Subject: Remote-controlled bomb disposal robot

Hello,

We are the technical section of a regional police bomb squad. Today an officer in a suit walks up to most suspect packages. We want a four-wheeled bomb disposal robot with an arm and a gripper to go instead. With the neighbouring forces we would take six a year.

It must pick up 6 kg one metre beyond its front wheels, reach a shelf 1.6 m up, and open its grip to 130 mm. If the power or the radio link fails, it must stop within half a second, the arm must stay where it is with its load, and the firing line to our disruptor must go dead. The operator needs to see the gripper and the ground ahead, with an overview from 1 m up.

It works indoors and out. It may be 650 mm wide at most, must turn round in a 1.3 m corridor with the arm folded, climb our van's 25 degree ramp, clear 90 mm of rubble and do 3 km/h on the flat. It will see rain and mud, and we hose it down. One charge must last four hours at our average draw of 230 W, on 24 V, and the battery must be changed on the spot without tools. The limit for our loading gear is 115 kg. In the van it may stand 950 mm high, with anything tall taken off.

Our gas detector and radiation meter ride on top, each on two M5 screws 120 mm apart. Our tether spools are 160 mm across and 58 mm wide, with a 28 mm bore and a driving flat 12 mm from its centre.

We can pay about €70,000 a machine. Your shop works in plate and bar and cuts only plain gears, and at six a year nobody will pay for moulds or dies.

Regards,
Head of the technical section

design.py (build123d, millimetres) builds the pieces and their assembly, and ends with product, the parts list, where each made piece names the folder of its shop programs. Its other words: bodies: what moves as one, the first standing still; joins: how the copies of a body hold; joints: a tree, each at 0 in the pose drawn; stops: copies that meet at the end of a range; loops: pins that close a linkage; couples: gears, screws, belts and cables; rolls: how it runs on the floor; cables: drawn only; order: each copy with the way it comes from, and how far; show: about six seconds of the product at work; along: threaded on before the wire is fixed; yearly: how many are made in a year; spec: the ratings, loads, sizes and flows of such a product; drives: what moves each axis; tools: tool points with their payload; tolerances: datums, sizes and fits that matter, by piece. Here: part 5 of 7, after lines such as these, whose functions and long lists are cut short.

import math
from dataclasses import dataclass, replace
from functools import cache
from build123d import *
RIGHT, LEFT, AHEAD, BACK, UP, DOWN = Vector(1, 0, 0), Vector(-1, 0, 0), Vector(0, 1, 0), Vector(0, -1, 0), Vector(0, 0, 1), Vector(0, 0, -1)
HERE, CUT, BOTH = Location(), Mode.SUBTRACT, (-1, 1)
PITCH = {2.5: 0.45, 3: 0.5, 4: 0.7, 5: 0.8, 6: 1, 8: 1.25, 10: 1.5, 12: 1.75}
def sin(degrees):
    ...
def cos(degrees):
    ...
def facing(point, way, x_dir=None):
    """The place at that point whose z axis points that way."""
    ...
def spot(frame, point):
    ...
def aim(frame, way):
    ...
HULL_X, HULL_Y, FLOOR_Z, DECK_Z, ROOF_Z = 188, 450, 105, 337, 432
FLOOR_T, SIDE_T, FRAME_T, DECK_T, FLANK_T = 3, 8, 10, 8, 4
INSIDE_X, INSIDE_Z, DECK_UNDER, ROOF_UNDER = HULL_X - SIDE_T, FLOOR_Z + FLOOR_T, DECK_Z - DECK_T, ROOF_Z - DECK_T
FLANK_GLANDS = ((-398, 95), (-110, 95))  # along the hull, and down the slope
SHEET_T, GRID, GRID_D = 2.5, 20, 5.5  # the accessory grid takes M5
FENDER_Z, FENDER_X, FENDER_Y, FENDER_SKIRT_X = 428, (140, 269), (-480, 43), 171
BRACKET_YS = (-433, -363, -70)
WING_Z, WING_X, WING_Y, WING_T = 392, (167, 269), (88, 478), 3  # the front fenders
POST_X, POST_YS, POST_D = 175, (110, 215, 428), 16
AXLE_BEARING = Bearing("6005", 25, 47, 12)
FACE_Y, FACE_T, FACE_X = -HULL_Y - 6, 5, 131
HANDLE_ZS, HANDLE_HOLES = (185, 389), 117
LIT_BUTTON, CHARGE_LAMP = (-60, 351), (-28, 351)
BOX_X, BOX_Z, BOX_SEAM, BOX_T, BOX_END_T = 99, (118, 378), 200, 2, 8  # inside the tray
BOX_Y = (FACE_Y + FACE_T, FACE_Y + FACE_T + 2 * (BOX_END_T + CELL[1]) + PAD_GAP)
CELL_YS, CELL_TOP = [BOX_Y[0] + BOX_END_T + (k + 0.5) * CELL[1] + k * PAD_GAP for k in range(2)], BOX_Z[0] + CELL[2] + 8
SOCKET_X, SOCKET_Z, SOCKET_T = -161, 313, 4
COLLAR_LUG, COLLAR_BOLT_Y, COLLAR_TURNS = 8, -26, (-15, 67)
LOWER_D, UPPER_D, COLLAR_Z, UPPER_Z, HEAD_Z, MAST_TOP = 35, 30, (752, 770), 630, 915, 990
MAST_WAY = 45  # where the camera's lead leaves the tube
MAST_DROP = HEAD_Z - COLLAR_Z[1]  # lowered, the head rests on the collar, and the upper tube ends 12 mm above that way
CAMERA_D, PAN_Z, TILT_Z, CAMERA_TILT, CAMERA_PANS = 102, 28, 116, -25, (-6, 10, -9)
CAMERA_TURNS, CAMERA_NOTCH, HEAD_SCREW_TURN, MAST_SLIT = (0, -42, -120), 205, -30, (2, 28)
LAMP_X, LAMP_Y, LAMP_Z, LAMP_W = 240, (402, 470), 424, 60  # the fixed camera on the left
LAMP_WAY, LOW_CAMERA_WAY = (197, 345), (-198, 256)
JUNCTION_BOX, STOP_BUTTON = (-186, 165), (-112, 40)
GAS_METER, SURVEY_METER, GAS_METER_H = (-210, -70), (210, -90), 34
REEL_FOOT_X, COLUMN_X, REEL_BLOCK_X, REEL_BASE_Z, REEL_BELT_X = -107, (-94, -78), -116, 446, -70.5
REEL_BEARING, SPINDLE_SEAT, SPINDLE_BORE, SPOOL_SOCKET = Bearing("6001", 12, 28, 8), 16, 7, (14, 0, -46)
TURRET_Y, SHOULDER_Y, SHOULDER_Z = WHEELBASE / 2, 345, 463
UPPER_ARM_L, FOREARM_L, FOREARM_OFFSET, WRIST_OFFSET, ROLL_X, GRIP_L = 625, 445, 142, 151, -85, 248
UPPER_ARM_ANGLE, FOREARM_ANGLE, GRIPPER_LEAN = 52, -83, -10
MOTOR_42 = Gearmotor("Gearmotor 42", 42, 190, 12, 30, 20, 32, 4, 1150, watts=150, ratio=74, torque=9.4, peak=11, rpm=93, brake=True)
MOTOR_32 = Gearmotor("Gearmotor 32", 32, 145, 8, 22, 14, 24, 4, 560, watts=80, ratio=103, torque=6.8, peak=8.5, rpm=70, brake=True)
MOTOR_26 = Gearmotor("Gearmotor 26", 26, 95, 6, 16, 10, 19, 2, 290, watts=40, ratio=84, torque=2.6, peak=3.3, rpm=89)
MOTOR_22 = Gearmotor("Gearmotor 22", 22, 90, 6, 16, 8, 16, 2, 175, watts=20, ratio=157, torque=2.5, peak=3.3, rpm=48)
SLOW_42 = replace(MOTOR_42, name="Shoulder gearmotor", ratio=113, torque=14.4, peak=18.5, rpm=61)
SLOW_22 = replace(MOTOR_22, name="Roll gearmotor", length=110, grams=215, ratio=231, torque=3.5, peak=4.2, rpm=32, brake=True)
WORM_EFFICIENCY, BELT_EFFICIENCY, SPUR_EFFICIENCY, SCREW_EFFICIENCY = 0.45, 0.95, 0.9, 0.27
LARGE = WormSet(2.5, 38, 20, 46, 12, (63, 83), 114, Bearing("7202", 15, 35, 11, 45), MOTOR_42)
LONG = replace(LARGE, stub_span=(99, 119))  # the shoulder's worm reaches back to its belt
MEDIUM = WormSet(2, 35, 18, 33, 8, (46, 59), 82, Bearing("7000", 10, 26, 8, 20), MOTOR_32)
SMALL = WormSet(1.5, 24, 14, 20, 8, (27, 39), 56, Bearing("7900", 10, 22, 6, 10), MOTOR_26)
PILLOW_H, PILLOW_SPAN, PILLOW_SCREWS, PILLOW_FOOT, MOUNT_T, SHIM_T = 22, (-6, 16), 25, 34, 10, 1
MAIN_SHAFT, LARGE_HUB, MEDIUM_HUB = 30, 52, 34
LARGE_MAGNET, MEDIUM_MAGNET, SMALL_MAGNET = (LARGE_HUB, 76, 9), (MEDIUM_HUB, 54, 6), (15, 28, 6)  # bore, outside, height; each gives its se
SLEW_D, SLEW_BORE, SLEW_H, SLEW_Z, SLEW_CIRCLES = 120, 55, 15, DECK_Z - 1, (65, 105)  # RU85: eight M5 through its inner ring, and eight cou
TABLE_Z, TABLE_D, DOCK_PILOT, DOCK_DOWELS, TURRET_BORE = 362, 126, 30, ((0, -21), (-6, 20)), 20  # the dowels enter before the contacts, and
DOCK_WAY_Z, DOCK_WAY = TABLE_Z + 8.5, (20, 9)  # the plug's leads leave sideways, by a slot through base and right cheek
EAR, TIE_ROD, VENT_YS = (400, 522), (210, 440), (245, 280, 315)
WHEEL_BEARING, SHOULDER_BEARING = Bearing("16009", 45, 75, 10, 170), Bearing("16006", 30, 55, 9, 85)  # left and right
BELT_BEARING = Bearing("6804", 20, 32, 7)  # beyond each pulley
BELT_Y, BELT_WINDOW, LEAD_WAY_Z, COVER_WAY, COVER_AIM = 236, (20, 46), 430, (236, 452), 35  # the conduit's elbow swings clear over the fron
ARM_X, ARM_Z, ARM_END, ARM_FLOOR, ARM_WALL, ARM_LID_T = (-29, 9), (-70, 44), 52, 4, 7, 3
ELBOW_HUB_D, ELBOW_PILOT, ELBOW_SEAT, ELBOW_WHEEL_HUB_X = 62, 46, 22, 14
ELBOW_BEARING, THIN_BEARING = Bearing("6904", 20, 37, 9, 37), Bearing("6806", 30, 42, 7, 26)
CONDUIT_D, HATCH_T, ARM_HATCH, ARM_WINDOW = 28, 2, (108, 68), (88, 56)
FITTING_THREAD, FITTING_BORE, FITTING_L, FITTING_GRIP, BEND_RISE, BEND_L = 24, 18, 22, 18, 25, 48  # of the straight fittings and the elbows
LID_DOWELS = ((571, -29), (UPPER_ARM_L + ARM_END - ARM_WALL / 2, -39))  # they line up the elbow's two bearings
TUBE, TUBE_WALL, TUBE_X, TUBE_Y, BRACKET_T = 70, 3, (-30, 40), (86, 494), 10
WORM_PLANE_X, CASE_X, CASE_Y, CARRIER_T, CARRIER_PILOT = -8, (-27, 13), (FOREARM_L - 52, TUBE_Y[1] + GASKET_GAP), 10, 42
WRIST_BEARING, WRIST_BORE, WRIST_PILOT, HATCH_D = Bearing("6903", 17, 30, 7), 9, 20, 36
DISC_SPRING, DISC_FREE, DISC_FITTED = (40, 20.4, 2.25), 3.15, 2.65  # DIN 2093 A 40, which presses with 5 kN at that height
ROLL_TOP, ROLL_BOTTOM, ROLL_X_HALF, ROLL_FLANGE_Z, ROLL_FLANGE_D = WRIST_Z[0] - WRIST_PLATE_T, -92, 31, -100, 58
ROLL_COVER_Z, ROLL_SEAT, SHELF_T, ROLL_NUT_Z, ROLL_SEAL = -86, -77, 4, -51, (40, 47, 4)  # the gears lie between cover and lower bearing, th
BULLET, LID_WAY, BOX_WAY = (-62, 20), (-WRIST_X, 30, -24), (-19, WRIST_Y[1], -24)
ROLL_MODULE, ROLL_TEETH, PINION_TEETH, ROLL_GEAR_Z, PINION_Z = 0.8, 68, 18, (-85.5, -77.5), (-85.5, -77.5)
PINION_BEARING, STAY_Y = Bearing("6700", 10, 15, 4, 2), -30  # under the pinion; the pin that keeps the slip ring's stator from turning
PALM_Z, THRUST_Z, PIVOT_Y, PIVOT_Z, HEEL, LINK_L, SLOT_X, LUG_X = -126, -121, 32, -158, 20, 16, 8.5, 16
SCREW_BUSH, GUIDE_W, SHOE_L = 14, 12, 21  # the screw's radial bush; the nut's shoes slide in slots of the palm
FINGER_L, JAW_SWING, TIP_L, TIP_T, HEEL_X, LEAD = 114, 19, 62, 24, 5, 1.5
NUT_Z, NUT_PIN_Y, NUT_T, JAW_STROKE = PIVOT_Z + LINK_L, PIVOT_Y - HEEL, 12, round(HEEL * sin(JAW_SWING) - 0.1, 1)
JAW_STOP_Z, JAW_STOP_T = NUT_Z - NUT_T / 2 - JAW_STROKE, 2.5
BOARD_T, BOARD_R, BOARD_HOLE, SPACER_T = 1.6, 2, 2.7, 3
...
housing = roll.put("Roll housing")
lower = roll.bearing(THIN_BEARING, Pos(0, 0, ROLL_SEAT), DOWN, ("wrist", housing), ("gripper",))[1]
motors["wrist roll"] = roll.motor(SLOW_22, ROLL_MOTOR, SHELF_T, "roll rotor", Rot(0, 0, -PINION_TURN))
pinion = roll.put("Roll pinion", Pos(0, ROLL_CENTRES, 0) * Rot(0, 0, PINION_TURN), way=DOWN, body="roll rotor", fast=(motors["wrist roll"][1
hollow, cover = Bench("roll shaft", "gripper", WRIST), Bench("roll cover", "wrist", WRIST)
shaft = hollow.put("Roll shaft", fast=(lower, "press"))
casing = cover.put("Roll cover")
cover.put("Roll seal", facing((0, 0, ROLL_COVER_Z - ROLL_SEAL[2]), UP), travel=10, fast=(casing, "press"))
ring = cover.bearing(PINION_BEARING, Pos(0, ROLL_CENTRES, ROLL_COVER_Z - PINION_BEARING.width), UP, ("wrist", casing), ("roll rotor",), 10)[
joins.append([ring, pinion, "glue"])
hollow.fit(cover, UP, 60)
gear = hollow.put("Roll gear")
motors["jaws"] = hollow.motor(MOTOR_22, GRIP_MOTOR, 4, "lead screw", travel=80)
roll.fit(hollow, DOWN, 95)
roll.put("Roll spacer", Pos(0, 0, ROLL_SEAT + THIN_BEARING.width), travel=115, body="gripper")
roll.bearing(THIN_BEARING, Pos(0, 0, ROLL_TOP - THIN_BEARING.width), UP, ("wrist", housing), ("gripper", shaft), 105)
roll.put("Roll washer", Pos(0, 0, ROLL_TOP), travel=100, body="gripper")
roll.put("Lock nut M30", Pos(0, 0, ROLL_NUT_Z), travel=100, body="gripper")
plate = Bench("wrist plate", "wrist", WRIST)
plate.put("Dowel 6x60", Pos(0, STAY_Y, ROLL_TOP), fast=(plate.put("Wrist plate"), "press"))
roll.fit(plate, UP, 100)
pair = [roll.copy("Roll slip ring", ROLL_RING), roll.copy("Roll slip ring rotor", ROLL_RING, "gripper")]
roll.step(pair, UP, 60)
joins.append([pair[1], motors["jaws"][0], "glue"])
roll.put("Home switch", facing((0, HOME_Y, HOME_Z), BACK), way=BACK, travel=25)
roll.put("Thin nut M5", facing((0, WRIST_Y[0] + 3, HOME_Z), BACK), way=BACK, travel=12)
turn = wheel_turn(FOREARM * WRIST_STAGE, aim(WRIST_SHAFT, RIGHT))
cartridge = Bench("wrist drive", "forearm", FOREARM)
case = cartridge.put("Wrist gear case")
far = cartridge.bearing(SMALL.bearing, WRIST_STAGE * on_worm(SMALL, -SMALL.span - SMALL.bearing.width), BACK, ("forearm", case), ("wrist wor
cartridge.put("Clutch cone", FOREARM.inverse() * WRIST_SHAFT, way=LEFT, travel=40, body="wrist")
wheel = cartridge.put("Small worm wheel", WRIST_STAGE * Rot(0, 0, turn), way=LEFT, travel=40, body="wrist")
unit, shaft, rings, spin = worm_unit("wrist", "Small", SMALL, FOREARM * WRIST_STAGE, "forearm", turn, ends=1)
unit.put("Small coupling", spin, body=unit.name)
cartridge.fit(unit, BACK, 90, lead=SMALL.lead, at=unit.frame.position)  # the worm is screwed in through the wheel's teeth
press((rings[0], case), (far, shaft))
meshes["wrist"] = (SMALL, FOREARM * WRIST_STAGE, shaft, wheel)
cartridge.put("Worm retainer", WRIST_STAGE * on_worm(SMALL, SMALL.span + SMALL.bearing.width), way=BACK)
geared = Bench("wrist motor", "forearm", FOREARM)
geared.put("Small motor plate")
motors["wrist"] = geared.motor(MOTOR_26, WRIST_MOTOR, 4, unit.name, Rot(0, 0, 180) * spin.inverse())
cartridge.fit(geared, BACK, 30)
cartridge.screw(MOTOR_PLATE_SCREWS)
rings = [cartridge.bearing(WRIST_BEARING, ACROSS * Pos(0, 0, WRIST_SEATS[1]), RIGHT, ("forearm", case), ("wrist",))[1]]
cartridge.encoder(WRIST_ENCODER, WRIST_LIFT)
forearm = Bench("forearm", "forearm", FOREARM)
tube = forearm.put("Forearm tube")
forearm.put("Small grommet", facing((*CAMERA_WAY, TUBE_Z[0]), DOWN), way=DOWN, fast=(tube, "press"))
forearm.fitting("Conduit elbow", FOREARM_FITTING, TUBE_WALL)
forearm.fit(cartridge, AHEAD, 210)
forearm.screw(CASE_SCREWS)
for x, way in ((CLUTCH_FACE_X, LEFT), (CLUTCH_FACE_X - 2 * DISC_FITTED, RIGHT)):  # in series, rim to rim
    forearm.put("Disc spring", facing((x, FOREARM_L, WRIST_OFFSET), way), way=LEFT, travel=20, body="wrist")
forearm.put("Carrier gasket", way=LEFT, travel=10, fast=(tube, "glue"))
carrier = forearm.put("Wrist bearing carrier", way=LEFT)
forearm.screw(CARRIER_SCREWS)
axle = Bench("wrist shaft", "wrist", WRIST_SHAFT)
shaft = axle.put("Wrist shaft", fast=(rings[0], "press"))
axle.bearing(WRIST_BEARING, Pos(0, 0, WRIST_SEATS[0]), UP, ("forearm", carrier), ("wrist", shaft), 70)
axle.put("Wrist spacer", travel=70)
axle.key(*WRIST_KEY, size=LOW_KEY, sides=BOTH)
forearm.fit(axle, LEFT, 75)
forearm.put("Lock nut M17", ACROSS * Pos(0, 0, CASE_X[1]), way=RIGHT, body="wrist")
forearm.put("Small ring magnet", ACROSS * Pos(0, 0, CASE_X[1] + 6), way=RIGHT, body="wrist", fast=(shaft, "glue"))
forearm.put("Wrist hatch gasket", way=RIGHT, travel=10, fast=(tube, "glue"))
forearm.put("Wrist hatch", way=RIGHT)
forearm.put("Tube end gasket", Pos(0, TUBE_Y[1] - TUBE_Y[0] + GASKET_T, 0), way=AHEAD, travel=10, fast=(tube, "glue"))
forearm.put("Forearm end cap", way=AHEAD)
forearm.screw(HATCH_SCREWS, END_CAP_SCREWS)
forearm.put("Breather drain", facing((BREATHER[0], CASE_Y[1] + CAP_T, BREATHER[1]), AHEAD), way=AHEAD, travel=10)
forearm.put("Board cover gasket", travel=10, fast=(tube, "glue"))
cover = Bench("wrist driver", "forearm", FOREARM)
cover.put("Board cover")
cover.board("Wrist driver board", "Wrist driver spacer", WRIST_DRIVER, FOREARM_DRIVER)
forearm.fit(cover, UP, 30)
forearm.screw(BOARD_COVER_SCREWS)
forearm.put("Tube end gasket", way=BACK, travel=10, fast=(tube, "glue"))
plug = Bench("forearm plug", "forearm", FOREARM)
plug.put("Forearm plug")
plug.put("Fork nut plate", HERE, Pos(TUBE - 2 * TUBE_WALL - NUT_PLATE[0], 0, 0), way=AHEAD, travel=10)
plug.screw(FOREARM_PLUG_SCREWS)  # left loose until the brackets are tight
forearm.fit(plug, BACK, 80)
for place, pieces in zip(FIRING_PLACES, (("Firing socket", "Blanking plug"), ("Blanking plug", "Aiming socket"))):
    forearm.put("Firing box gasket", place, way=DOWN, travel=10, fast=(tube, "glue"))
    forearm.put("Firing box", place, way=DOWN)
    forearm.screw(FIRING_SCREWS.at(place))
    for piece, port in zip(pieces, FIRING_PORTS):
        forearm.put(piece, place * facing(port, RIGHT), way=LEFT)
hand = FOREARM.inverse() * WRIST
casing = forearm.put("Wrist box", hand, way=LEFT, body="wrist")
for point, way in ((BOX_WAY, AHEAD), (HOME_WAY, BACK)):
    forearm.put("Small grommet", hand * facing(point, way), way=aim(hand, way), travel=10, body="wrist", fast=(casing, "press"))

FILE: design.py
forearm.screw(WRIST_SCREWS.at(hand), body="wrist")
forearm.fit(roll, aim(hand, DOWN), 95)
forearm.screw(ROLL_SCREWS.at(hand), body="wrist")
casing = forearm.put("Wrist lid", hand, way=LEFT, travel=20, body="wrist")
forearm.put("Small grommet", hand * facing(LID_WAY, LEFT), way=LEFT, body="wrist", fast=(casing, "press"))
forearm.screw(WRIST_LID_SCREWS.at(hand), body="wrist")
forearm.put("Bullet camera", hand * Pos(*BULLET, ROLL_TOP), way=aim(hand, DOWN), body="wrist")
forearm.fit(gripper, aim(hand, DOWN), 30)
forearm.screw(PALM_SCREWS.at(hand), body="gripper")

# Elbow drive, in the upper arm
arm = Bench("arm", "upper arm", UPPER_ARM)
casing = arm.put("Upper arm")
rings = [arm.bearing(ELBOW_BEARING, ELBOW_AXIS * Pos(0, 0, ELBOW_SEAT_X - ELBOW_BEARING.width), RIGHT, ("upper arm", casing), ("forearm",))[1]]
arm.driver(ELBOW_DRIVER)
unit, shaft, outer, _ = worm_unit("elbow", "Medium", MEDIUM, UPPER_ARM * ELBOW_STAGE, "upper arm")
for place, ring, way in zip(SHOES, outer, (UP, DOWN)):
    unit.put("Bearing shoe", on_worm(MEDIUM).inverse() * place, way=way, fast=(ring, "press"))
unit.put("Medium coupling", body=unit.name)
geared = Bench("elbow motor", "upper arm", UPPER_ARM)
geared.put("Medium motor mount", ELBOW_MOTOR)
motors["elbow"] = geared.motor(MOTOR_32, ELBOW_MOTOR, MOUNT_T, unit.name)
unit.fit(geared, UP, 30)
wheel = unit.put("Medium worm wheel", on_worm(MEDIUM).inverse(), way=LEFT, travel=30, body="forearm")  # a throated wheel meshes from the side, so the two go in together
meshes["elbow"] = (MEDIUM, UPPER_ARM * ELBOW_STAGE, shaft, wheel)
arm.fit(unit, RIGHT, 40)
arm.screw(SHOE_SCREWS, ACCESSORY_SCREWS)
arm.put("Medium ring magnet", ELBOW_AXIS * Pos(0, 0, WORM_PLANE_X + MEDIUM.face / 2), way=RIGHT, body="forearm", fast=(wheel, "glue"))
arm.put("Dowel 4x12", *[facing((ARM_X[1] + ARM_LID_T, *point), LEFT) for point in LID_DOWELS], way=RIGHT, travel=15, fast=(casing, "press"))
lid = Bench("arm lid", "upper arm", UPPER_ARM)
plate = lid.put("Upper arm lid")
hub = lid.put("Elbow hub", ELBOW_AXIS, way=RIGHT)
lid.screw(HUB_SCREWS.at(ELBOW_AXIS))
rings.append(lid.bearing(THIN_BEARING, ELBOW_AXIS * Pos(0, 0, ELBOW_WHEEL_HUB_X), LEFT, ("upper arm", hub), ("forearm",))[1])
for piece, seats, fitting, place in zip(("Lower pod", "Upper pod"), (POD_SCREWS.seats[:2], POD_SCREWS.seats[2:]), ("Conduit fitting", "Conduit elbow"), POD_FITTINGS):
    hump = Bench(piece.lower(), "upper arm", UPPER_ARM)
    hump.put("Insert", *[facing((x + ARM_LID_T, y, z), LEFT) for x, y, z in seats], way=LEFT, fast=(hump.put(piece), "press"))  # knurled and melted in
    hump.fitting(fitting, place)
    lid.fit(hump, RIGHT, 30)
lid.screw(POD_SCREWS)
lid.encoder(ELBOW_ENCODER)
arm.fit(lid, RIGHT, 30)
arm.screw(LID_SCREWS)
arm.put("Arm hatch gasket", way=RIGHT, travel=10, fast=(plate, "glue"))
arm.put("Arm hatch", way=RIGHT)
arm.screw(ARM_HATCH_SCREWS)
fork, axle = UPPER_ARM.inverse() * FOREARM, Bench("elbow shaft", "forearm", UPPER_ARM * ELBOW_AXIS)
shaft = axle.put("Elbow shaft")
axle.put("Right elbow bracket", ELBOW_AXIS.inverse() * fork, way=DOWN, travel=100)
axle.screw(FLANGE_BOLTS)
axle.key(*ELBOW_KEY, sides=BOTH)
arm.fit(axle, RIGHT, 90)
press(*[(ring, shaft) for ring in rings])
arm.put("Elbow spacer", ELBOW_AXIS * Pos(0, 0, TUBE_X[0]), way=LEFT, body="forearm")
arm.put("Left elbow bracket", fork, way=LEFT, body="forearm")
arm.put("Elbow washer", ELBOW_AXIS, way=LEFT, body="forearm")
arm.screw(ELBOW_END_SCREW.at(ELBOW_AXIS), body="forearm")
arm.fit(forearm, aim(fork, AHEAD), 120)
arm.screw(*[screws.at(fork) for screws in FORK_SCREWS], body="forearm")

# Shoulder
yoke, turn = UPPER_ARM.inverse(), wheel_turn(SHOULDER_STAGE, aim(UPPER_ARM, AHEAD))
shaft = arm.put("Shoulder shaft", SHOULDER_AXIS, way=RIGHT, travel=100)
arm.screw(ARM_FLANGE_SCREWS.at(SHOULDER_AXIS))
for point in ARM_FLANGE_DOWELS:
    press((arm.put("Dowel 8x24", SHOULDER_AXIS * facing(point, DOWN), way=RIGHT, travel=26, fast=(casing, "press")), shaft))
arm.key(*SHOULDER_KEY, SHOULDER_AXIS, sides=BOTH)
side = Bench("left cheek", "turret")
ring = side.bearing(WHEEL_BEARING, UPPER_ARM * SHOULDER_AXIS * Pos(0, 0, SHOULDER_SEATS[0]), LEFT, ("turret", side.put("Left cheek")), ("upper arm",))[1]
side.encoder(SHOULDER_ENCODER)
geared = Bench("shoulder wheel", "upper arm", SHOULDER_STAGE * Rot(0, 0, turn))
wheel = geared.put("Shoulder worm wheel", fast=(ring, "press"))
geared.put("Large ring magnet", LARGE_MAGNET_PLACE, way=DOWN, fast=(wheel, "glue"))
side.fit(geared, LEFT, 40)
side.put("Shoulder spacer", UPPER_ARM * SHOULDER_AXIS * Pos(0, 0, SHOULDER_SEATS[0] + WHEEL_BEARING.width), way=RIGHT, travel=10, body="upper arm")
arm.fit(side, LEFT, 60)
arm.put("Lock nut M30", yoke * SHOULDER_STAGE * Pos(0, 0, LARGE.face / 2), way=LEFT)
plate = arm.put("Right cheek", yoke, way=RIGHT, body="turret")
arm.bearing(SHOULDER_BEARING, SHOULDER_AXIS * Pos(0, 0, SHOULDER_SEATS[1]), RIGHT, ("turret", plate), ("upper arm", shaft), 60)
arm.put("Lock nut M30", SHOULDER_AXIS * Pos(0, 0, SHOULDER_NUTS[1]), way=RIGHT)
arm.body = "turret"
arm.put("Tie rod", yoke * facing((0, *TIE_ROD), RIGHT), way=aim(yoke, BACK))
arm.screw(*[screws.at(yoke) for screws in TIE_SCREWS])
arm.driver(yoke * SHOULDER_DRIVER, SHOULDER_LIFT)
base = robot.put("Yoke base", travel=30, body="turret")
robot.screw(DOCK_SCREWS.at(TURRET), body="turret")
robot.fit(arm, UP, 60)
robot.screw(*CHEEK_SCREWS, body="turret")
for points, s, cheek_ in zip(CHEEK_DOWELS, BOTH, ("Left cheek-1", "Right cheek-1")):
    for point in points:
        press((robot.put("Dowel 8x24", facing(point, LEFT * s), way=RIGHT * s, travel=26, body="turret", fast=(base, "press")), cheek_))
robot.put("Dock plug", TURRET, body="turret", fast=(base, "glue"), path=[UP * 22, AHEAD * 150])  # its leads are fed out through the right cheek
robot.put("Belt guard", travel=170, body="turret")

robot.screw(GUARD_SCREWS, body="turret")
unit, shaft, rings, spin = worm_unit("shoulder", "Shoulder", LONG, SHOULDER_STAGE, "turret", turn)
for place, ring, way in zip(PILLOWS, rings, (UP, DOWN)):
    unit.put("Pillow block", on_worm(LARGE).inverse() * place, way=way, fast=(ring, "press"))
driven = unit.put("Shoulder pulley", spin * Pos(0, 0, SHOULDER_Y - BELT_Y), body=unit.name, fast=(shaft, "glue"))
meshes["shoulder"] = (LARGE, SHOULDER_STAGE, shaft, wheel)
robot.fit(unit, DOWN, 0, path=[DOWN * 7, LEFT * 50])
robot.screw(*SHOULDER_FEET, body="turret")
robot.dowels(SHOULDER_STAGE, "turret")
geared = Bench("shoulder motor", "turret")
geared.put("Large motor mount", SHOULDER_MOTOR)
motors["shoulder"] = geared.motor(SLOW_42, SHOULDER_MOTOR, MOUNT_T, "shoulder rotor")
driver = geared.put("Shoulder motor pulley", SHOULDER_MOTOR * Pos(0, 0, SHOULDER_MOTOR.position.Y - BELT_Y), way=BACK, body="shoulder rotor", fast=(motors["shoulder"][1], "glue"))
robot.put("Motor shim", SHOULDER_MOTOR, way=RIGHT, body="turret")
robot.fit(geared, RIGHT, 50)
belts["shoulder"] = (driver, driven, robot.put("Shoulder belt", facing((SHOULDER_STAGE.position.X, BELT_Y, SHOULDER_MOTOR.position.Z), BACK, RIGHT), body="turret", in_place="threaded"))
robot.screw(MOUNT_FEET.at(SHOULDER_MOTOR), body="turret")
for place, side, wheel, rotor in zip(BELT_BLOCKS, ("left", "right"), (driven, driver), (unit.name, "shoulder rotor")):
    outboard = Bench(side + " belt bearing", "turret", place)
    ring = outboard.bearing(BELT_BEARING, HERE, DOWN, ("turret", outboard.put("Belt bearing block")), (rotor,))[1]
    joins.append([ring, wheel, "glue"])
    robot.put("Motor shim", place, way=BACK, travel=30, body="turret")
    robot.fit(outboard, BACK, 30)
    robot.screw(MOUNT_FEET.at(place), body="turret")
cover = Bench("left cover", "turret")
cover.put("Vent membrane", *[vent_place() * Pos(0, y - VENT_YS[1], 0) for y in VENT_YS], way=aim(vent_place(), UP), travel=10, fast=(cover.put("Left shoulder cover"), "glue"))
robot.fit(cover, LEFT, 50)
cover = Bench("right cover", "turret")
cover.put("Right shoulder cover")
cover.fitting("Conduit elbow", COVER_FITTING)
robot.fit(cover, RIGHT, 65)
robot.screw(*COVER_SCREWS, EAR_SCREWS, body="turret")

# Flank covers, fenders, masts and cameras
cameras, mast_slides = [], []


def pan_tilt(bench, name, place, number):
    base, yoke = place * Rot(0, 0, CAMERA_TURNS[number]), place * Rot(0, 0, CAMERA_PANS[number])
    parts = [bench.copy("Camera base", base), bench.copy("Camera yoke", yoke, name + " yoke"), bench.copy("Camera head", yoke * Pos(0, 0, TILT_Z) * Rot(CAMERA_TILT, 0, 0), name + " head")]
    bench.step(parts, UP, 30)
    cameras.append((name, bench.body, bench.frame * yoke, parts))


for s, side in zip(BOTH, ("Left", "Right")):
    flank, normal = Bench(side.lower() + " flank", "platform"), aim(FLANKS[s > 0], UP)
    flank.put("Flank cover", FLANKS[1] if s > 0 else FLANKS[0] * Pos(0, 0, -FLANK_T) * Rot(180, 0, 0))
    flank.put("Fender bracket", *[Pos(0, y, 0) * Rot(0, 0, 90 - 90 * s) for y in BRACKET_YS], way=normal)
    flank.screw(BRACKET_SCREWS[s > 0])
    flank.put("Cable gland", *[facing(flank_point(s, y, down), normal) for y, down in FLANK_GLANDS], way=normal)
    robot.fit(flank, normal, 30)
    robot.screw(FLANK_SCREWS[s > 0])
    fender, meter = Bench(side.lower() + " rear fender", "platform"), Pos(*(SURVEY_METER if s > 0 else GAS_METER), FENDER_Z)
    fender.put(side + " rear fender")
    robot.fit(fender, UP, 30)
    robot.screw(FENDER_SCREWS[s > 0])
    robot.put("Survey meter" if s > 0 else "Gas detector", meter)
    robot.screw(METER_SCREWS.at(meter))
    if s < 0:
        robot.put("Cable tie", meter * Pos(0, -2 * GRID, 0), in_place="tied")
        robot.screw(GRID_SCREWS)
        robot.put("Nut M5", *[facing(Vector(seat) + DOWN * SHEET_T, DOWN) for seat in GRID_SCREWS.seats], way=DOWN, travel=10)

    mast = Bench(side.lower() + " mast", "platform", MASTS[s > 0])
    foot = mast.put("Mast foot")
    tube = mast.put("Lower mast", fast=(foot, "weld"))  # TIG
    for turn in (43, 137, 223, 317):
        joins.append([mast.put("Mast gusset", Rot(0, 0, turn), fast=(foot, "weld")), tube, "weld"])
    mast.put("Large grommet", facing((0, LOWER_D / 2, MAST_WAY), AHEAD), way=AHEAD, travel=10, fast=(tube, "press"))
    robot.fit(mast, UP, 30)
    robot.screw(FOOT_SCREWS.at(MASTS[s > 0]))
    clamp = MASTS[s > 0] * Pos(0, 0, sum(COLLAR_Z) / 2 - FENDER_Z) * Rot(0, 0, COLLAR_TURNS[s > 0])
    collar = robot.put("Mast collar", clamp, fast=(tube, "clamp"))
    top = Bench(side.lower() + " mast top", side.lower() + " mast top", MASTS[s > 0])
    turn = Rot(0, 0, CAMERA_TURNS[s > 0])
    mast_slides.append((side.lower() + " mast", clamp, collar, top.put("Upper mast", turn), top.put("Mast head", turn, travel=70)))
    top.screw(MAST_HEAD_SCREW.at(turn))
    pan_tilt(top, side.lower() + " camera", Pos(0, 0, MAST_TOP - FENDER_Z), s > 0)
    top.screw(CAMERA_SCREWS.at(Pos(0, 0, MAST_TOP - FENDER_Z) * turn))
    robot.fit(top, UP, 180)
    robot.put("Collar lever", clamp, way=aim(clamp, RIGHT), travel=30)
    robot.put("Collar nut", clamp * facing((-COLLAR_LUG, COLLAR_BOLT_Y, 0), LEFT), way=aim(clamp, LEFT), travel=12)

    wing, lamp = Bench(side.lower() + " front fender", "platform"), Pos(s * LAMP_X, 0, 0)
    wing.put("Large grommet", Pos(s * LAMP_WAY[0], LAMP_WAY[1], WING_Z), *[Pos(*LOW_CAMERA_WAY, WING_Z)] * (s < 0), fast=(wing.put(side + " front fender"), "press"))
    wing.put("Lamp bracket", lamp)
    wing.screw(LAMP_FOOT_SCREWS.at(lamp))
    wing.put("Headlamp" if s > 0 else "Front camera", lamp, way=AHEAD)
    wing.screw(LAMP_SCREWS.at(lamp))
    if s < 0:
        wing.put("Camera plinth", LOW_CAMERA_PLACE)
        pan_tilt(wing, "low camera", LOW_CAMERA_PLACE, 2)
        wing.screw(LOW_CAMERA_SCREWS.at(LOW_CAMERA_PLACE))
        wing.put("Junction box", Pos(*JUNCTION_BOX, WING_Z))
        wing.screw(JUNCTION_SCREWS)
    robot.put("Fender post", *[Pos(s * POST_X, y, DECK_Z) for y in POST_YS])
    robot.fit(wing, UP, 30)
    robot.screw(POST_SCREWS[s > 0])

    robot.put("Panel spacer", *[facing((s * HULL_X, y, z), RIGHT * s) for _, y, z in PANEL_SCREWS[s > 0].seats + PANEL_KNOBS[s > 0].seats], way=RIGHT * s)
    robot.put("Side panel", Rot(0, 0, 90 - 90 * s), way=RIGHT * s, travel=100)
    robot.screw(PANEL_SCREWS[s > 0])
    robot.put("Star knob", *[facing(seat_, RIGHT * s) for seat_ in PANEL_KNOBS[s > 0].seats], way=RIGHT * s)

# Wheels
tyres = {}
for name, axle in AXLES.items():
    wheel = Bench(name + " wheel", name + " wheel", axle)
    wheel.put("Wheel disc")
    rim = wheel.put("Rim")
    wheel.screw(*SPOKE_SCREWS)
    wheel.put("Inner tube", in_place="opened")
    tyres[wheel.name] = wheel.put("Tyre", in_place="opened", fast=(rim, "press"))  # levered over the rim, and seated by the tube's air
    robot.fit(wheel, aim(axle, UP), 100)
    robot.put("Washer M10", *[axle * Pos(x, y, z + 8) for x, y, z in STUDS], way=aim(axle, UP), body=wheel.name)
    robot.put("Dome nut", *[axle * Pos(x, y, z + 10) for x, y, z in STUDS], way=aim(axle, UP), body=wheel.name)

# Battery box
battery = Bench("battery box", "platform")
battery.put("Battery tray")
battery.put("Battery block", Pos(0, CELL_YS[0], BOX_Z[0]), travel=270)
battery.put("Cell spacer", way=AHEAD, travel=180)
battery.put("Battery block", Pos(0, CELL_YS[1], BOX_Z[0]) * Rot(0, 0, 180), way=AHEAD, travel=180)
bar = Bench("cell clamp", "platform")
bar.put("Cell pad", way=DOWN, fast=(bar.put("Cell clamp"), "glue"))
battery.fit(bar, UP, 100)
end = Bench("battery end", "platform")
end.put("Battery front end")
end.put("Battery plug", way=AHEAD)
end.put("Main fuse", FUSE_PLACE, way=BACK)
end.screw(PLUG_SCREWS, module_screws(FUSE).at(FUSE_PLACE))
battery.fit(end, AHEAD, 40)
battery.put("Battery rear end", way=BACK, travel=20)
battery.put("Battery side", way=RIGHT, travel=10)
battery.put("Battery side", Pos(-2 * BOX_X - BOX_T, 0, 0), way=LEFT, travel=10)
battery.screw(*BOX_SCREWS)
battery.screw(*CLAMP_SCREWS)
battery.put("Battery lid")
battery.screw(BOX_LID_SCREWS)
face = Bench("battery face", "platform")
face.put("Battery face")
face.put("Handle", *[facing((0, FACE_Y, z), BACK, RIGHT) for z in HANDLE_ZS], way=BACK)
face.screw(HANDLE_SCREWS)
for piece, nut_piece, (x, z) in (("Main button", "Button nut", LIT_BUTTON), ("Charge lamp", "Lamp nut", CHARGE_LAMP)):
    face.put(piece, facing((x, FACE_Y, z), BACK), way=BACK)
    face.put(nut_piece, facing((x, FACE_Y + FACE_T, z), AHEAD), way=AHEAD)
battery.fit(face, BACK, 40)
battery.screw(FACE_SCREWS)
robot.put("Battery gasket", way=BACK, fast=("Rear frame-1", "glue"))
robot.put("Shim ring", *[facing((x, -HULL_Y, z), BACK) for x, _, z in KNOBS.seats], way=BACK, fast=("Rear frame-1", "glue"))  # the knobs draw the face onto these
robot.fit(battery, BACK, 420)
robot.put("Star knob", *[facing(seat_, BACK) for seat_ in KNOBS.seats], way=BACK)
DUST_CAP = Vector(SOCKET_X + 9, -HULL_Y - 19, 182)
robot.put("Dust cap", Pos(DUST_CAP), way=BACK)  # it hangs by its cord

# ---------------------------------------------------------------- What each piece is
PLATE, BAR, HARD_BAR, STEEL, CASE_STEEL, BRONZE = "aluminium 5052-H32", "aluminium 6061-T6", "aluminium 7075-T6", "alloy steel 42CrMo4", "case-hardening steel 16MnCr5", "phosphor bronze"
BLUE, WHITE, SILVER, BLACK = "#25407f paint", "#e6e9ef paint", "aluminium", "#2b2d31 anodised aluminium"
MADE = {
    (PLATE, BLUE): ["Side plate", "Rear frame", "Bulkhead", "Front plate", "Floor", "Front deck", "Top deck", "Flank cover", "Left rear fender", "Right rear fender", "Left front fender", "Right front fender",
                    "Side panel", "Battery face", "Service hatch"],
    (PLATE, SILVER): ["Electronics tray", "Battery tray", "Battery side", "Battery lid", "Radio box"],
    (BAR, SILVER): ["Fender bracket", "Fender post", "Panel spacer", "Socket plate", "Axle housing", "Wheel hub", "Wheel disc", "Battery rear end", "Battery front end", "Cell clamp", "Mast foot", "Mast gusset",
                    "Lower mast", "Upper mast", "Mast head", "Camera plinth", "Lamp bracket", "Reel foot", "Reel column", "Reel block", "Reel nut", "Reel motor bracket", "Pillow block", "Large motor mount", "Belt bearing block",
                    "Bearing shoe", "Medium motor mount", "Turntable", "Yoke base", "Left cheek", "Right cheek", "Tie rod", "Left elbow bracket", "Right elbow bracket", "Forearm tube", "Forearm plug",
                    "Board cover", "Wrist gear case", "Worm retainer", "Small motor plate", "Wrist bearing carrier", "Forearm end cap", "Wrist hatch", "Wrist plate", "Roll housing", "Elbow washer",
                    "Roll cover", "Fork nut plate"],
    (BAR, WHITE): ["Upper arm"],
    (BAR, BLACK): ["Reel cover", "Upper arm lid", "Arm hatch", "Elbow hub", "Firing box", "Wrist box", "Wrist lid", "Palm"],
    (HARD_BAR, SILVER): ["Reel spindle"],
    (HARD_BAR, BLACK): ["Roll shaft", "Finger", "Finger tip"],
    (STEEL, "zinc steel"): ["Axle", "Axle spacer", "Hub washer", "Turret shaft", "Shoulder shaft", "Shoulder spacer", "Elbow shaft", "Elbow spacer", "Wrist spacer", "Roll spacer", "Roll washer"],
    (STEEL, "blackened steel"): ["Lead screw", "Wrist shaft", "Clutch cone"],
    (CASE_STEEL, "blackened steel"): ["Roll gear", "Roll pinion"],
    (CASE_STEEL, "steel"): ["Large worm", "Shoulder worm", "Medium worm", "Small worm"],
    ("stainless steel 304", "stainless steel"): ["Jaw link", "Motor shim", "Stop washer"],
    (BRONZE, "bronze"): ["Lead nut"],
    ("PA12", "#2e3034 plastic"): ["Left shoulder cover", "Right shoulder cover", "Lower pod", "Upper pod", "Grease pan", "Belt guard"],
    ("acetal (POM)", "white plastic"): ["Battery rail", "Battery guide", "Driver spacer", "Wrist driver spacer", "Power board spacer", "Encoder spacer"],
    ("foam", "black rubber"): ["Battery gasket", "Hatch gasket", "Cell pad", "Cell spacer", "Arm hatch gasket", "Tube end gasket", "Board cover gasket", "Wrist hatch gasket", "Firing box gasket", "Carrier gasket"],
    ("FR4", "green"): ["Joint driver board", "Wrist driver board", "Power board", "Encoder board"],
}


def thread(d, start, end, pitch=None, male=False):
    return {"male": male, "d": d, "pitch": pitch or PITCH[d], "from": Vector(start), "to": Vector(end)}


def stud(d, z0, z1, pitch=None):
    return [thread(d, (0, 0, z0), (0, 0, z1), pitch, male=True)]


def ports(screws, gap, depth):
    """The tapped holes of a bought unit; they begin so far from the screws' seats."""
    return [thread(screws.size, Vector(seat_) + screws.way * gap, Vector(seat_) + screws.way * (gap + depth)) for seat_ in screws.seats]


def bought(name, grams=None, finish=None, material=None, threads=None):
    return {word: value for word, value in (("bought", name), ("grams", grams), ("finish", finish), ("material", material), ("threads", threads)) if value}


CAMERA, DARK = "pan-tilt zoom camera 12 V 9 W, sealed, with its own motors", "#303236 plastic"
WHEEL_DRIVE = "DC motor 24 V 250 W with right-angle gearhead 60:1, hollow output, spring brake and encoder"
SLEW, THRUST = "crossed roller bearing RU85, 55 x 120 x 15, sealed", "thrust ball bearing 51100"
TETHER_RING, ROLL_SLIP_RING = "slip ring for the tether, 6 ways", "end-of-shaft slip ring 20 mm, 6 ways of 2 A"
KEYED = ", finish-bored with keyways"
BOUGHT = {
    "Wheel gearmotor": bought(WHEEL_DRIVE, 2700, "#3a3d42 paint", threads=ports(AXLE_SCREWS, 16, 11)),
    "Wheel gearmotor output": bought(WHEEL_DRIVE, 220, "steel"),
    "Axle seal": bought("shaft seal 35 x 47 x 6", 8, "black rubber", "rubber NBR"),
    "Roll seal": bought("shaft seal {} x {} x {}".format(*ROLL_SEAL), 3, "black rubber", "rubber NBR"),
    "Screw bush": bought(f"sintered bronze bush 10 x {SCREW_BUSH} x {THRUST_Z - PALM_Z}", finish="bronze", material="bronze"),
    "Disc spring": bought("disc spring DIN 2093 A 40, {} x {} x {}, free height {}".format(*DISC_SPRING, DISC_FREE), finish="blackened steel", material="spring steel"),
    "Breather drain": bought("breather and drain plug M8 x 1", 4, "stainless steel", threads=stud(8, 0, -6, 1)),
    "Rim": bought("aluminium rim 1.50 x 10, drilled for 36 spokes", 560, "#d9dadc paint", "aluminium"),
    "Spoke M4x40": bought("straight-pull spoke M4 x 40 with hexagon socket", 4, "stainless steel", "stainless steel", stud(4, -26, -40)),
    "Tyre": bought("knobby tyre 2.50-10", 1300, "#2c2b2a rubber", "rubber"),
    "Inner tube": bought("inner tube 2.50-10 with angled valve TR87", 230, "black rubber", "rubber"),
    "Wheel stud": bought("knurled press-in wheel stud M10 x 30", 22, "zinc steel", "steel", stud(10, 13, 30)), "Insert": bought("INSERT M4x8"), "Washer M10": bought("ISO7089 M10"), "Dome nut": bought("DIN1587 M10"),
    "Thin nut M5": bought("ISO4035 M5x0.5"), "Thin nut M10": bought("ISO4035 M10"), "Thin nut M12": bought("ISO4035 M12"), "Cable gland": bought("GLAND M12", finish="grey plastic"),
    **{name: bought("ISO2338 " + name[6:]) for name in places if name.startswith("Dowel ")},
    **{f"Spacer sleeve {lift}": bought(f"spacer sleeve 2.7 x 5 x {lift}", finish="nickel", material="brass") for lift in (WRIST_LIFT, SHOULDER_LIFT)},
    "Shim ring": bought("shim ring DIN 988 7 x 13 x 1", finish="stainless steel", material="stainless steel"),
    "Cable tie": bought("cable tie 3.6 x 290", 1, "black plastic", "PA66"), "Nut M5": bought("ISO4032 M5", finish="stainless steel"),
    "Vent membrane": bought("self-adhesive ePTFE vent membrane", 1, "black plastic"),

    "Large grommet": bought("push-in grommet 9 x 5", finish="black rubber", material="rubber"), "Small grommet": bought("push-in grommet 5.5 x 2.5", finish="black rubber", material="rubber"),
    "Rubber mount": bought("anti-vibration mount 15 x 15, M4 both ends", 7, "black rubber", threads=[thread(4, (0, 0, 0), (0, 0, 6)), thread(4, (0, 0, 15), (0, 0, 9))]),
    "Battery block": bought("LiFePO4 battery 12.8 V 42 Ah, 150 A, with protection board and thermistor", 5400, "#24262a plastic"),
    "Battery plug": bought("blind-mate drawer plug with finger-safe sockets, 2 x 150 A and signal contacts", 90, "grey plastic", threads=ports(PLUG_SCREWS, BOX_END_T, 9)),
    "Battery receptacle": bought("blind-mate drawer receptacle with shrouded pins, 2 x 150 A and signal contacts", 90, "grey plastic"),
    "Dock socket": bought("sealed blind-mate socket 20 mm, 4 x 15 A and 6 signal pins", 9, "black plastic"), "Dock plug": bought("sealed blind-mate plug 20 mm with side exit, 4 x 15 A and 6 signal pins", 9, "black plastic"),
    "Main fuse": bought("holder with a bolt-down fuse 125 A and a blade fuse 5 A", 60, "black plastic"),
    "Arming switch": bought("key switch 22 mm, 24 V 5 A, key free only when off", 45, "nickel", threads=stud(22, 0, -14, 1)),
    "Main button": bought("lit latching push button 22 mm, 24 V", 40, "#5aa8ff plastic", threads=stud(22, 0, -14, 1)),
    "Charge lamp": bought("panel lamp 12 mm, 24 V", 12, "#77807a plastic", threads=stud(12, 0, -14, 1)),
    "Button nut": bought("panel nut M22 x 1", 3, "steel", threads=[thread(22, (0, 0, 0), (0, 0, 3), 1)]),
    "Lamp nut": bought("panel nut M12 x 1", 2, "steel", threads=[thread(12, (0, 0, 0), (0, 0, 3), 1)]),
    "Handle": bought("bridge handle 117 mm, M6", 55, DARK, "PA6-GF30", [thread(6, (s * HANDLE_HOLES / 2, 0, 0), (s * HANDLE_HOLES / 2, 0, 13)) for s in BOTH]),
    "Star knob": bought("star knob 32 with stud M6 x 20", 18, DARK, threads=stud(6, 0, -20)),
    "Tether socket": bought("sealed round socket, 6 pins, M16 x 1.5", 30, "#33363b plastic", threads=stud(16, 0, -14, 1.5)),
    "Dust cap": bought("dust cap on a cord", 6, DARK),
    "Contactor": bought("contactor 24 V 150 A", 330, "black plastic"),
    "Fuse block": bought("blade fuse block, 10 ways, 150 A, with negative bar", 160, "black plastic"),
    "Computer": bought("boxed embedded computer 12 V 15 W with CAN and Ethernet", 620, "#44484f paint"),
    "Tilt sensor": bought("two-axis tilt sensor 12 V 0.5 W with CAN", 60, "black plastic"),
    "Video switch": bought("video encoder and network switch 12 V 6 W", 240, "#44484f paint"),
    "Wheel controller": bought("servo controller 24 V 30 A with brake output and CAN", 130, "#2e5d8a paint"),
    "Radio modem": bought("data and video radio 12 V 8 W", 150, "#44484f paint"),
    "Whip antenna": bought("whip antenna 500 mm, stud M10", 70, "stainless steel", threads=stud(10, 0, -12)),
    "Dome antenna": bought("dome antenna, stud M10", 110, "#1d1f24 plastic", threads=stud(10, 0, -12)),
    "Slip ring": bought(TETHER_RING, 60, SILVER), "Slip ring rotor": bought(TETHER_RING, 10, "black plastic"),
    "Spool socket": bought("sealed round socket, 6 pins, M10", 8, "nickel", threads=stud(10, 0, -5)),
    "Roll slip ring": bought(ROLL_SLIP_RING, 10, "black plastic"), "Roll slip ring rotor": bought(ROLL_SLIP_RING, 4, "black plastic"),
    "Home switch": bought("inductive switch M5 x 0.5, 24 V, NPN, range 1.5 mm", 4, "stainless steel", threads=stud(5, 0, 25, 0.5)),
    "Index plunger": bought("index plunger M10", 40, DARK, threads=stud(10, 0, -12)),
    "Mast collar": bought("stepped seat-post collar 35 to 30 mm", 25, SILVER, "aluminium"), "Collar nut": bought("knurled adjusting nut M5", 3, SILVER, "aluminium", [thread(5, (0, 0, 0), (0, 0, 9))]),
    "Collar lever": bought("quick-release cam lever with bolt M5", 20, SILVER, "aluminium", [thread(5, (0, COLLAR_BOLT_Y, 0), (-COLLAR_LUG - 9, COLLAR_BOLT_Y, 0), male=True)]),
    "Camera base": bought(CAMERA, 330, DARK, threads=ports(CAMERA_SCREWS, 12, 9) + ports(LOW_CAMERA_SCREWS, 15, 11)),
    "Camera yoke": bought(CAMERA, 380, DARK), "Camera head": bought(CAMERA, 290, DARK),
    "Front camera": bought("fixed camera 12 V 3 W, sealed", 240, "#45484e paint", threads=ports(LAMP_SCREWS, 8, 9)),
    "Headlamp": bought("LED lamp 12 V 10 W, sealed", 220, "#45484e paint", threads=ports(LAMP_SCREWS, 8, 9)),
    "Bullet camera": bought("bullet camera 12 V 1 W, tail M10", 70, "#4a4c50 paint", threads=stud(10, 0, 16)),
    "Junction box": bought("die-cast junction box with video splitter", 210, "#c3c8d2 paint", threads=ports(JUNCTION_SCREWS.at(Pos(*JUNCTION_BOX, WING_Z).inverse()), WING_T, 8)),
    "Stop button": bought("emergency stop button in its box, 2 NC", 140, "#d23a2e plastic", threads=ports(STOP_SCREWS.at(Pos(*STOP_BUTTON, DECK_Z).inverse()), DECK_T, 9)),
    "Gas detector": bought("multi-gas detector 12 V 2 W", 420, "#38393b plastic", threads=ports(METER_SCREWS, SHEET_T, 9)),
    "Survey meter": bought("radiation survey meter 12 V 3 W", 1900, "#f5d45a plastic", threads=ports(METER_SCREWS, SHEET_T, 9)),
    "Slewing ring outer": bought(SLEW, 620, "steel"), "Slewing ring inner": bought(SLEW, 380, "steel", threads=ports(TABLE_SCREWS, 4, SLEW_H)),
    "Thrust bearing seat ring": bought(THRUST, 12, "steel"), "Thrust bearing shaft ring": bought(THRUST, 8, "steel"),
    "Large coupling": bought("all-steel Oldham coupling 25 x 40, 11 N m, D bores 12", 110, "steel"), "Medium coupling": bought("all-steel Oldham coupling 20 x 25, 9 N m, D bores 8", 48, "steel"),
    "Small coupling": bought("all-steel Oldham coupling 16 x 24, 4 N m, D bores 8 and 6", 28, "steel"),
    **{name: bought("timing pulley HTD 25-5M-15 with hub 20, D bore 12", 165, "steel", "steel") for name in ("Shoulder pulley", "Shoulder motor pulley")},
    "Shoulder belt": bought("carbon-cord timing belt 375-5M-15, 1100 N", 22, "black rubber", "rubber"),
    "Spindle pulley": bought("timing pulley HTD 20-5M-9, D bore 16", 20, SILVER, "aluminium"), "Reel motor pulley": bought("timing pulley HTD 20-5M-9, D bore 6", 24, SILVER, "aluminium"),
    "Reel belt": bought("timing belt HTD 400-5M-9", 15, "black rubber", "rubber"),
    "Lock nut M30": bought("shaft lock nut KM6, M30 x 1.5", 43, "steel", "steel", [thread(30, (0, 0, 0), (0, 0, 7), 1.5)]),
    "Lock nut M17": bought("shaft lock nut KM3, M17 x 1", 13, "steel", "steel", [thread(17, (0, 0, 0), (0, 0, 5), 1)]),
    **{f"{size} ring magnet": bought("sintered NdFeB ring magnet {} x {} x {}, magnetised across".format(*magnet), grams, "nickel")
       for size, magnet, grams in (("Large", LARGE_MAGNET, 160), ("Medium", MEDIUM_MAGNET, 62), ("Small", SMALL_MAGNET, 20))},
    **{f"{size} worm wheel": bought(f"throated worm wheel, module {worms.module}, {worms.teeth} teeth, CuAl10Ni{hub}", finish="bronze", material="bronze")
       for size, worms, hub in (("Large", LARGE, " on a steel hub" + KEYED), ("Shoulder", LARGE, " on a long steel hub" + KEYED), ("Medium", MEDIUM, " on a steel hub" + KEYED), ("Small", SMALL, ", taper-bored"))},
    "Conduit fitting": bought("sealed locking conduit fitting 28, M24 x 1.5", 18, DARK, threads=stud(FITTING_THREAD, 0, -8, 1.5)),
    "Conduit elbow": bought("sealed locking conduit elbow 28, M24 x 1.5", 35, DARK, threads=stud(FITTING_THREAD, 0, -8, 1.5)),
    "Conduit nut": bought("gland lock nut M24 x 1.5", 3, DARK, threads=[thread(FITTING_THREAD, (0, 0, 0), (0, 0, 5), 1.5)]),
    "Blanking plug": bought("blanking plug M10", 1, DARK, threads=stud(10, 0, -5)),
    "Firing socket": bought("sealed two-pole socket M10", 10, "#d8382c plastic", threads=stud(10, 0, -12)),
    "Aiming socket": bought("sealed coaxial socket M10", 12, "nickel", threads=stud(10, 0, -12)),
}
for motor in (MOTOR_42, SLOW_42, MOTOR_32, MOTOR_26, MOTOR_22, SLOW_22):
    name = f"DC motor {motor.d} mm 24 V {motor.watts} W with planetary gearhead {motor.ratio}:1{', spring brake' * motor.brake} and encoder, {motor.torque} N m at {motor.rpm} rpm"
    BOUGHT[motor.name] = bought(name, motor.grams, "#3a3d42 paint", threads=ports(motor_screws(motor, 0), 0, 9))
    BOUGHT[motor.name + " output"] = bought(name, finish="steel", material="steel")
for bearing in (AXLE_BEARING, REEL_BEARING, WRIST_BEARING, WHEEL_BEARING, SHOULDER_BEARING, BELT_BEARING, ELBOW_BEARING, THIN_BEARING, PINION_BEARING, LARGE.bearing, MEDIUM.bearing, SMALL.bearing):
    kind = "sealed angular contact ball bearing" if bearing.code[0] == "7" else "sealed ball bearing"
    for ring, share in (("outer", 0.7), ("inner", 0.3)):
        name = f"{kind} {bearing.code}, {bearing.bore} x {bearing.outside} x {bearing.width}" if bearing.grams else f"BEARING {bearing.code}"
        BOUGHT[f"Bearing {bearing.code} {ring} ring"] = bought(name, round(share * bearing.grams, 1), "steel")
for name, screws in fasteners.items():
    BOUGHT.setdefault(name, bought(f"{screws.kind} M{screws.size}x{screws.length}", finish="stainless steel"))
BOUGHT |= {name: bought(f"parallel key DIN 6885{'-3' * name.startswith('Key 5x3')} A {name[4:]}", finish="steel", material="steel C45") for name in places if name.startswith("Key ")}

# Threads that two made pieces share, or that are fine
THREADS = {
    "Turret shaft": stud(MAIN_SHAFT, TURRET_NUT_Z + 1, TURRET_NUT_Z - 9, 1.5),
    "Shoulder shaft": stud(MAIN_SHAFT, SHOULDER_NUTS[0] + 1, SHOULDER_NUTS[0] - 9, 1.5) + stud(MAIN_SHAFT, SHOULDER_NUTS[1] - 1, SHOULDER_NUTS[1] + 9, 1.5),
    "Wrist shaft": stud(WRIST_BEARING.bore, CASE_X[1] - 1, CASE_X[1] + 6, 1),
    "Roll shaft": stud(MAIN_SHAFT, ROLL_NUT_Z - 1, ROLL_NUT_Z + 8, 1.5),
    "Reel spindle": stud(12, REEL_BLOCK_X + 1, REEL_BLOCK_X - 8) + stud(12, 86.7, SPINDLE_END),
    "Reel nut": [thread(12, (0, 0, 3), (0, 0, 12))],
    "Lead screw": stud(10, PALM_Z - LEAD, JAW_STOP_Z),
    "Lead nut": [thread(10, (0, 0, -NUT_T / 2), (0, 0, NUT_T / 2))],
}

# Pieces whose dowel holes are reamed through both at assembly
REAMED_TOGETHER = [["Upper arm", "Shoulder shaft"], ["Left cheek", "Yoke base"], ["Right cheek", "Yoke base"], ["Pillow block", "Front deck"], ["Pillow block", "Left cheek"]]


# ---------------------------------------------------------------- Axes, drives and couples
def hinge(name, on, moves, frame, way, **words):
    return {"name": name, "type": "hinge", "on": on, "moves": moves, "at": frame.position, "axis": aim(frame, way), **words}


def drive(joint, rated, peak, speed, brake=False, by=None):
    return {"joint": joint, "by": by or motors[joint], "rated": rated, "peak": peak, "speed": speed, "brake": brake}


def geared_drive(joint, motor, ratio, efficiency, per_turn=360):
    """What a gearmotor gives through a last stage of that ratio. On a slide the ratio is in radians a metre, and per_turn is 2 pi metres, in mm."""
    rated, peak = [float(f"{torque * ratio * efficiency:.3g}") for torque in (motor.torque, motor.peak)]
    return drive(joint, rated, peak, round(motor.rpm / 60 / ratio * per_turn, 1), motor.brake)


joints = [
    *[hinge(f"{name} wheel", "platform", f"{name} wheel", Pos(axle.position), LEFT) for name, axle in AXLES.items()],
    hinge("turret", "platform", "turret", TURRET * Pos(0, 0, SLEW_Z + SLEW_H / 2), UP, range=[-100, 100]),
    hinge("shoulder", "turret", "upper arm", UPPER_ARM, RIGHT, range=[-25 - UPPER_ARM_ANGLE, 165 - UPPER_ARM_ANGLE]),
    hinge("elbow", "upper arm", "forearm", FOREARM, RIGHT, range=[angle + UPPER_ARM_ANGLE - FOREARM_ANGLE for angle in (-178, 70)]),
    hinge("wrist", "forearm", "wrist", FOREARM * WRIST_STAGE, DOWN, range=[angle + FOREARM_ANGLE + 90 - GRIPPER_LEAN for angle in (-120, 120)]),
    hinge("wrist roll", "wrist", "gripper", WRIST * Pos(0, 0, ROLL_SEAT), UP, range=[-180, 180]),
    {"name": "jaws", "type": "slide", "on": "gripper", "moves": "lead nut", "at": spot(WRIST, (0, 0, NUT_Z)), "axis": aim(WRIST, DOWN), "range": [-JAW_STROKE, JAW_STROKE]},
    hinge("lead screw", "gripper", "lead screw", WRIST * Pos(0, 0, THRUST_Z), DOWN),
    *[hinge(f"finger {k + 1}", "gripper", f"finger {k + 1}", WRIST * finger, RIGHT) for k, finger in enumerate(FINGERS)],
    *[hinge(f"link {k + 1}", "lead nut", f"link {k + 1}", WRIST * Pos(0, -y * NUT_PIN_Y, NUT_Z), RIGHT) for k, y in enumerate(BOTH)],
    *[hinge(f"{name} worm", on, f"{name} worm", meshes[name][1] * on_worm(meshes[name][0]), UP) for name, on in (("turret", "platform"), ("shoulder", "turret"), ("elbow", "upper arm"), ("wrist", "forearm"))],
    hinge("shoulder rotor", "turret", "shoulder rotor", SHOULDER_MOTOR, UP),
    hinge("roll rotor", "wrist", "roll rotor", WRIST * ROLL_MOTOR, DOWN),
    hinge("reel", "platform", "reel spindle", SPINDLE * Pos(0, 0, COLUMN_X[0]), UP),
    hinge("reel rotor", "platform", "reel rotor", REEL_MOTOR, DOWN),
    *[{"name": name, "type": "slide", "on": "platform", "moves": name + " top", "at": clamp.position, "axis": UP, "range": [-MAST_DROP, 0], "holds_by": [collar, tube], "comes_out": True}
      for name, clamp, collar, tube, _ in mast_slides],
    *[hinge(f"{name} pan", on, f"{name} yoke", yoke * Pos(0, 0, PAN_Z), UP, range=[-180, 180]) for name, on, yoke, _ in cameras],
    *[hinge(f"{name} tilt", f"{name} yoke", f"{name} head", yoke * Pos(0, 0, TILT_Z), RIGHT, range=[-45 - CAMERA_TILT, 225 - CAMERA_TILT]) for name, _, yoke, _ in cameras],
]
stops = [{"joint": "jaws", "at": JAW_STROKE, "between": [nut, jaw_stop]}, *[{"joint": name, "at": -MAST_DROP, "between": [head, collar]} for name, _, collar, _, head in mast_slides]]
couples = [
    *[{"follows": f"{name} worm", "drive": name, "ratio": worms.teeth, "between": [shaft, wheel]} for name, (worms, _, shaft, wheel) in meshes.items()],
    *[{"follows": f"{name} rotor", "drive": joint, "between": [belts[name][1], belts[name][0]][::-1], "belt": belts[name][2]} for name, joint in (("shoulder", "shoulder worm"), ("reel", "reel"))],
    {"follows": "roll rotor", "drive": "wrist roll", "ratio": -ROLL_TEETH / PINION_TEETH, "between": [pinion, gear]},
    {"follows": "lead screw", "drive": "jaws", "ratio": -360 / LEAD, "between": [lead_screw, nut]},
]
# With 6 kg at full reach the shoulder needs 168 N m, the elbow 67 and the wrist 17. The jaws open 150 mm and grip with 310 N; their screw and the worms lock themselves.
drives = [
    *[drive(f"{name} wheel", 36, 60, 300, brake=True) for name in AXLES],
    geared_drive("turret", MOTOR_42, LARGE.teeth, WORM_EFFICIENCY),
    geared_drive("shoulder", SLOW_42, LARGE.teeth, WORM_EFFICIENCY * BELT_EFFICIENCY),
    geared_drive("elbow", MOTOR_32, MEDIUM.teeth, WORM_EFFICIENCY),
    geared_drive("wrist", MOTOR_26, SMALL.teeth, WORM_EFFICIENCY),
    geared_drive("wrist roll", SLOW_22, ROLL_TEETH / PINION_TEETH, SPUR_EFFICIENCY),
    geared_drive("jaws", MOTOR_22, 2000 * math.pi / LEAD, SCREW_EFFICIENCY, 2000 * math.pi),
    geared_drive("reel", MOTOR_26, 1, BELT_EFFICIENCY),
    *[drive(f"{name} {axis}", 0.4, 0.8, 60, by=parts[k:k + 2]) for name, *_, parts in cameras for k, axis in enumerate(("pan", "tilt"))],
]


def run(d, *legs):
    """Stations along corners that are rounded to three diameters. A leg is (body, frame, corner, corner, ...)."""
    corners = [(body, spot(frame, point)) for body, frame, *points in legs for point in points]
    ways = [after - before for (_, before), (_, after) in zip(corners, corners[1:])]
    reach = [0, *[3.2 * d * math.tan(math.radians(a.get_angle(b) / 2)) for a, b in zip(ways, ways[1:])], 0]
    stations = []
    for k, way in enumerate(ways):
        share, along = min(1, way.length / (reach[k] + reach[k + 1] + 0.01)), way.normalized()
        ends = [[corners[k][0], corners[k][1] + along * reach[k] * share, along], [corners[k + 1][0], corners[k + 1][1] - along * reach[k + 1] * share, along]]
        stations += ends if (ends[1][1] - ends[0][1]).length > 1 else ends[k > 0:][:1]
    return stations


def sweep_of(first, last, *legs):
    """Stations of a free loop that sets out and arrives those ways."""
    points = [(body, spot(frame, point)) for body, frame, *points in legs for point in points]
    ways = [first, *[(after - before).normalized() for (_, before), (_, after) in zip(points, points[2:])], last]
    return [[body, point, way] for (body, point), way in zip(points, ways)]

def coil(body, frame, start, end, radius, turns):
    """Stations of the coiled length of a cord."""
    axis, length = facing(spot(frame, start), aim(frame, Vector(end) - Vector(start))), (Vector(end) - Vector(start)).length
    rise = length / turns / (2 * math.pi)
    return [[body, spot(axis, (radius * cos(a), radius * sin(a), rise * math.radians(a))), aim(axis, (-radius * sin(a), radius * cos(a), rise)).normalized()] for a in range(0, 360 * turns + 1, 90)]


def conduit(loop):
    """Its ends reach into their fittings."""
    (first, start, out), (last, end, into) = loop[0], loop[-1]
    return cable(CONDUIT_D, "#34373c plastic", [[first, start - out * (FITTING_GRIP - 1), out], *loop, [last, end + into * (FITTING_GRIP - 1), into]])


def cable(d, finish, *stretches):
    return {"d": d, "finish": finish, "through": [station for stretch in stretches for station in stretch]}


def lead(d, *corners, finish="black rubber", body="platform", frame=HERE):
    return cable(d, finish, run(d, (body, frame, *corners)))


def socket(piece, x, row, rise, number=0):
    """A socket on top of a module on the tray, and the corner above it."""
    size, place = [(size, place) for name, size, place in MODULES if name == piece][number]
    return [spot(place, (x, row * size[1] / 4, size[2] + z)) for z in (0, rise)]


def end_plug(place, name, out):
    """A plug at an end of a joint driver, and the corner beyond it."""
    end, y = DRIVER_PLUGS[name]
    return [spot(place, (end * (DRIVER[0] / 2 + x), y, SPACER_T + BOARD_T + 4)) for x in (0, out)]


def top_plug(place, point, rise):
    return [spot(place, (*point, SPACER_T + BOARD_T + z)) for z in (6, 6 + rise)]


def encoder_plug(place, out=12):
    return [spot(place, (ENCODER[0] / 2 + x, 0, SPACER_T + BOARD_T + 1.5)) for x in (0, out)]


def video_port(s, y, out):
    return [(s * (VIDEO_SWITCH[0] / 2 + x), y, ROOF_UNDER - VIDEO_SWITCH[2] / 2) for x in (0, out)]


def through_flank(s, number):
    """The corners outside and inside a flank's gland."""
    return [flank_point(s, *FLANK_GLANDS[number], lift) for lift in (39, -26)]


def back(corners):
    return corners[::-1]


def power(name, rise):
    return top_plug(POWER_PLACE, POWER_PLUGS[name], rise)


def forearm_plug(name, rise):
    return top_plug(FOREARM_DRIVER, WRIST_PLUGS[name], rise)


def dock_lead(y):
    """From the plug's side through base and cheek, to the corner under the right cover: no lead passes through the belt's loop."""
    return [(x, TURRET_Y + y, DOCK_WAY_Z) for x in (math.sqrt((TURRET_BORE / 2) ** 2 - y**2), 89)]


def wrist_lane(y, z):
    """Past the wrist's gear case, and into its shaft."""
    return [(x, FOREARM_L + along + y * LANE, WRIST_OFFSET + z * LANE) for x, along in ((33 + y * LANE, -40), (33 + y * LANE, 0), (0, 0))]


def mast_lead(s):
    """Its coils inside the upper tube close up as the mast is lowered."""
    mast, top, side = MASTS[s > 0], ("left", "right")[s > 0] + " mast top", lambda x, y, z: (s * x, y, z)
    return cable(5, PALE, run(5, (top, mast, (0, 0, MAST_TOP - FENDER_Z), (0, 0, MAST_TOP - 25 - FENDER_Z))), coil(top, mast, (0, 0, HEAD_Z + 20 - FENDER_Z), (0, 0, UPPER_Z + 40 - FENDER_Z), 8, 7),
                 [[top, spot(mast, (0, 0, UPPER_Z + 20 - FENDER_Z)), DOWN]],
                 run(5, ("platform", mast, (0, 0, MAST_WAY + 25), (0, 0, MAST_WAY), (0, 38, MAST_WAY), side(40, 20, 42), side(38, -30, 38), side(8, -38, 38))),
                 coil("platform", mast, side(-6, -40, 40), side(-44, -50, 36), 8, 3), coil("platform", mast, side(-54, -70, 22), side(-52, -74, -30), 8, 3),
                 coil("platform", mast, side(-34, -72, -48), side(-8, -62, -54), 8, 2),
                 run(5, ("platform", HERE, side(203, -440, 378), *through_flank(s, 0), side(118, -360, 362), *back(video_port(s, -180, 62)))))


RED, PALE, GREY = "red rubber", "#e9e6da rubber", "#6f7275 rubber"
FUSE_Y, FUSE_Z = BOX_Y[1] - BOX_END_T - FUSE[2], FUSE_PLACE.position.Z
POD_MOUTH = spot(POD_FITTINGS[0], (0, 0, FITTING_L))
COVER_BEND, ELBOW_BEND, FOREARM_BEND = [[spot(place, (x, 0, BEND_RISE)) for x in (0, BEND_L - 14, BEND_L)] for place in (COVER_FITTING, POD_FITTINGS[1], FOREARM_FITTING)]  # corner, a point beyond it, and mouth
# The shoulder's loop is 460 long between its fittings, the elbow's 580. Each keeps a radius of three diameters, clear of the arm, over its joint's whole range.
SHOULDER_LOOP = sweep_of(aim(COVER_FITTING, RIGHT), LEFT, ("turret", HERE, COVER_BEND[2], (122, 328, 497), (120, 383, 488)),
                         ("upper arm", HERE, (141, 435, 484), (171, 478, 510), (185, 501, 559), (170, 507, 614), (128, 498, 652)), ("upper arm", UPPER_ARM, POD_MOUTH))
ELBOW_LOOP = sweep_of(aim(UPPER_ARM * POD_FITTINGS[1], RIGHT), aim(FOREARM * FOREARM_FITTING, LEFT), ("upper arm", UPPER_ARM, ELBOW_BEND[2]), ("upper arm", HERE, (89, 672, 968), (102, 730, 1002), (112, 804, 1004)),
                      ("forearm", HERE, (115, 878, 1003), (93, 943, 982), (74, 981, 925), (65, 977, 855)), ("forearm", FOREARM, FOREARM_BEND[2]))
LANE = 1.8  # four leads lie side by side in the wrist's shaft
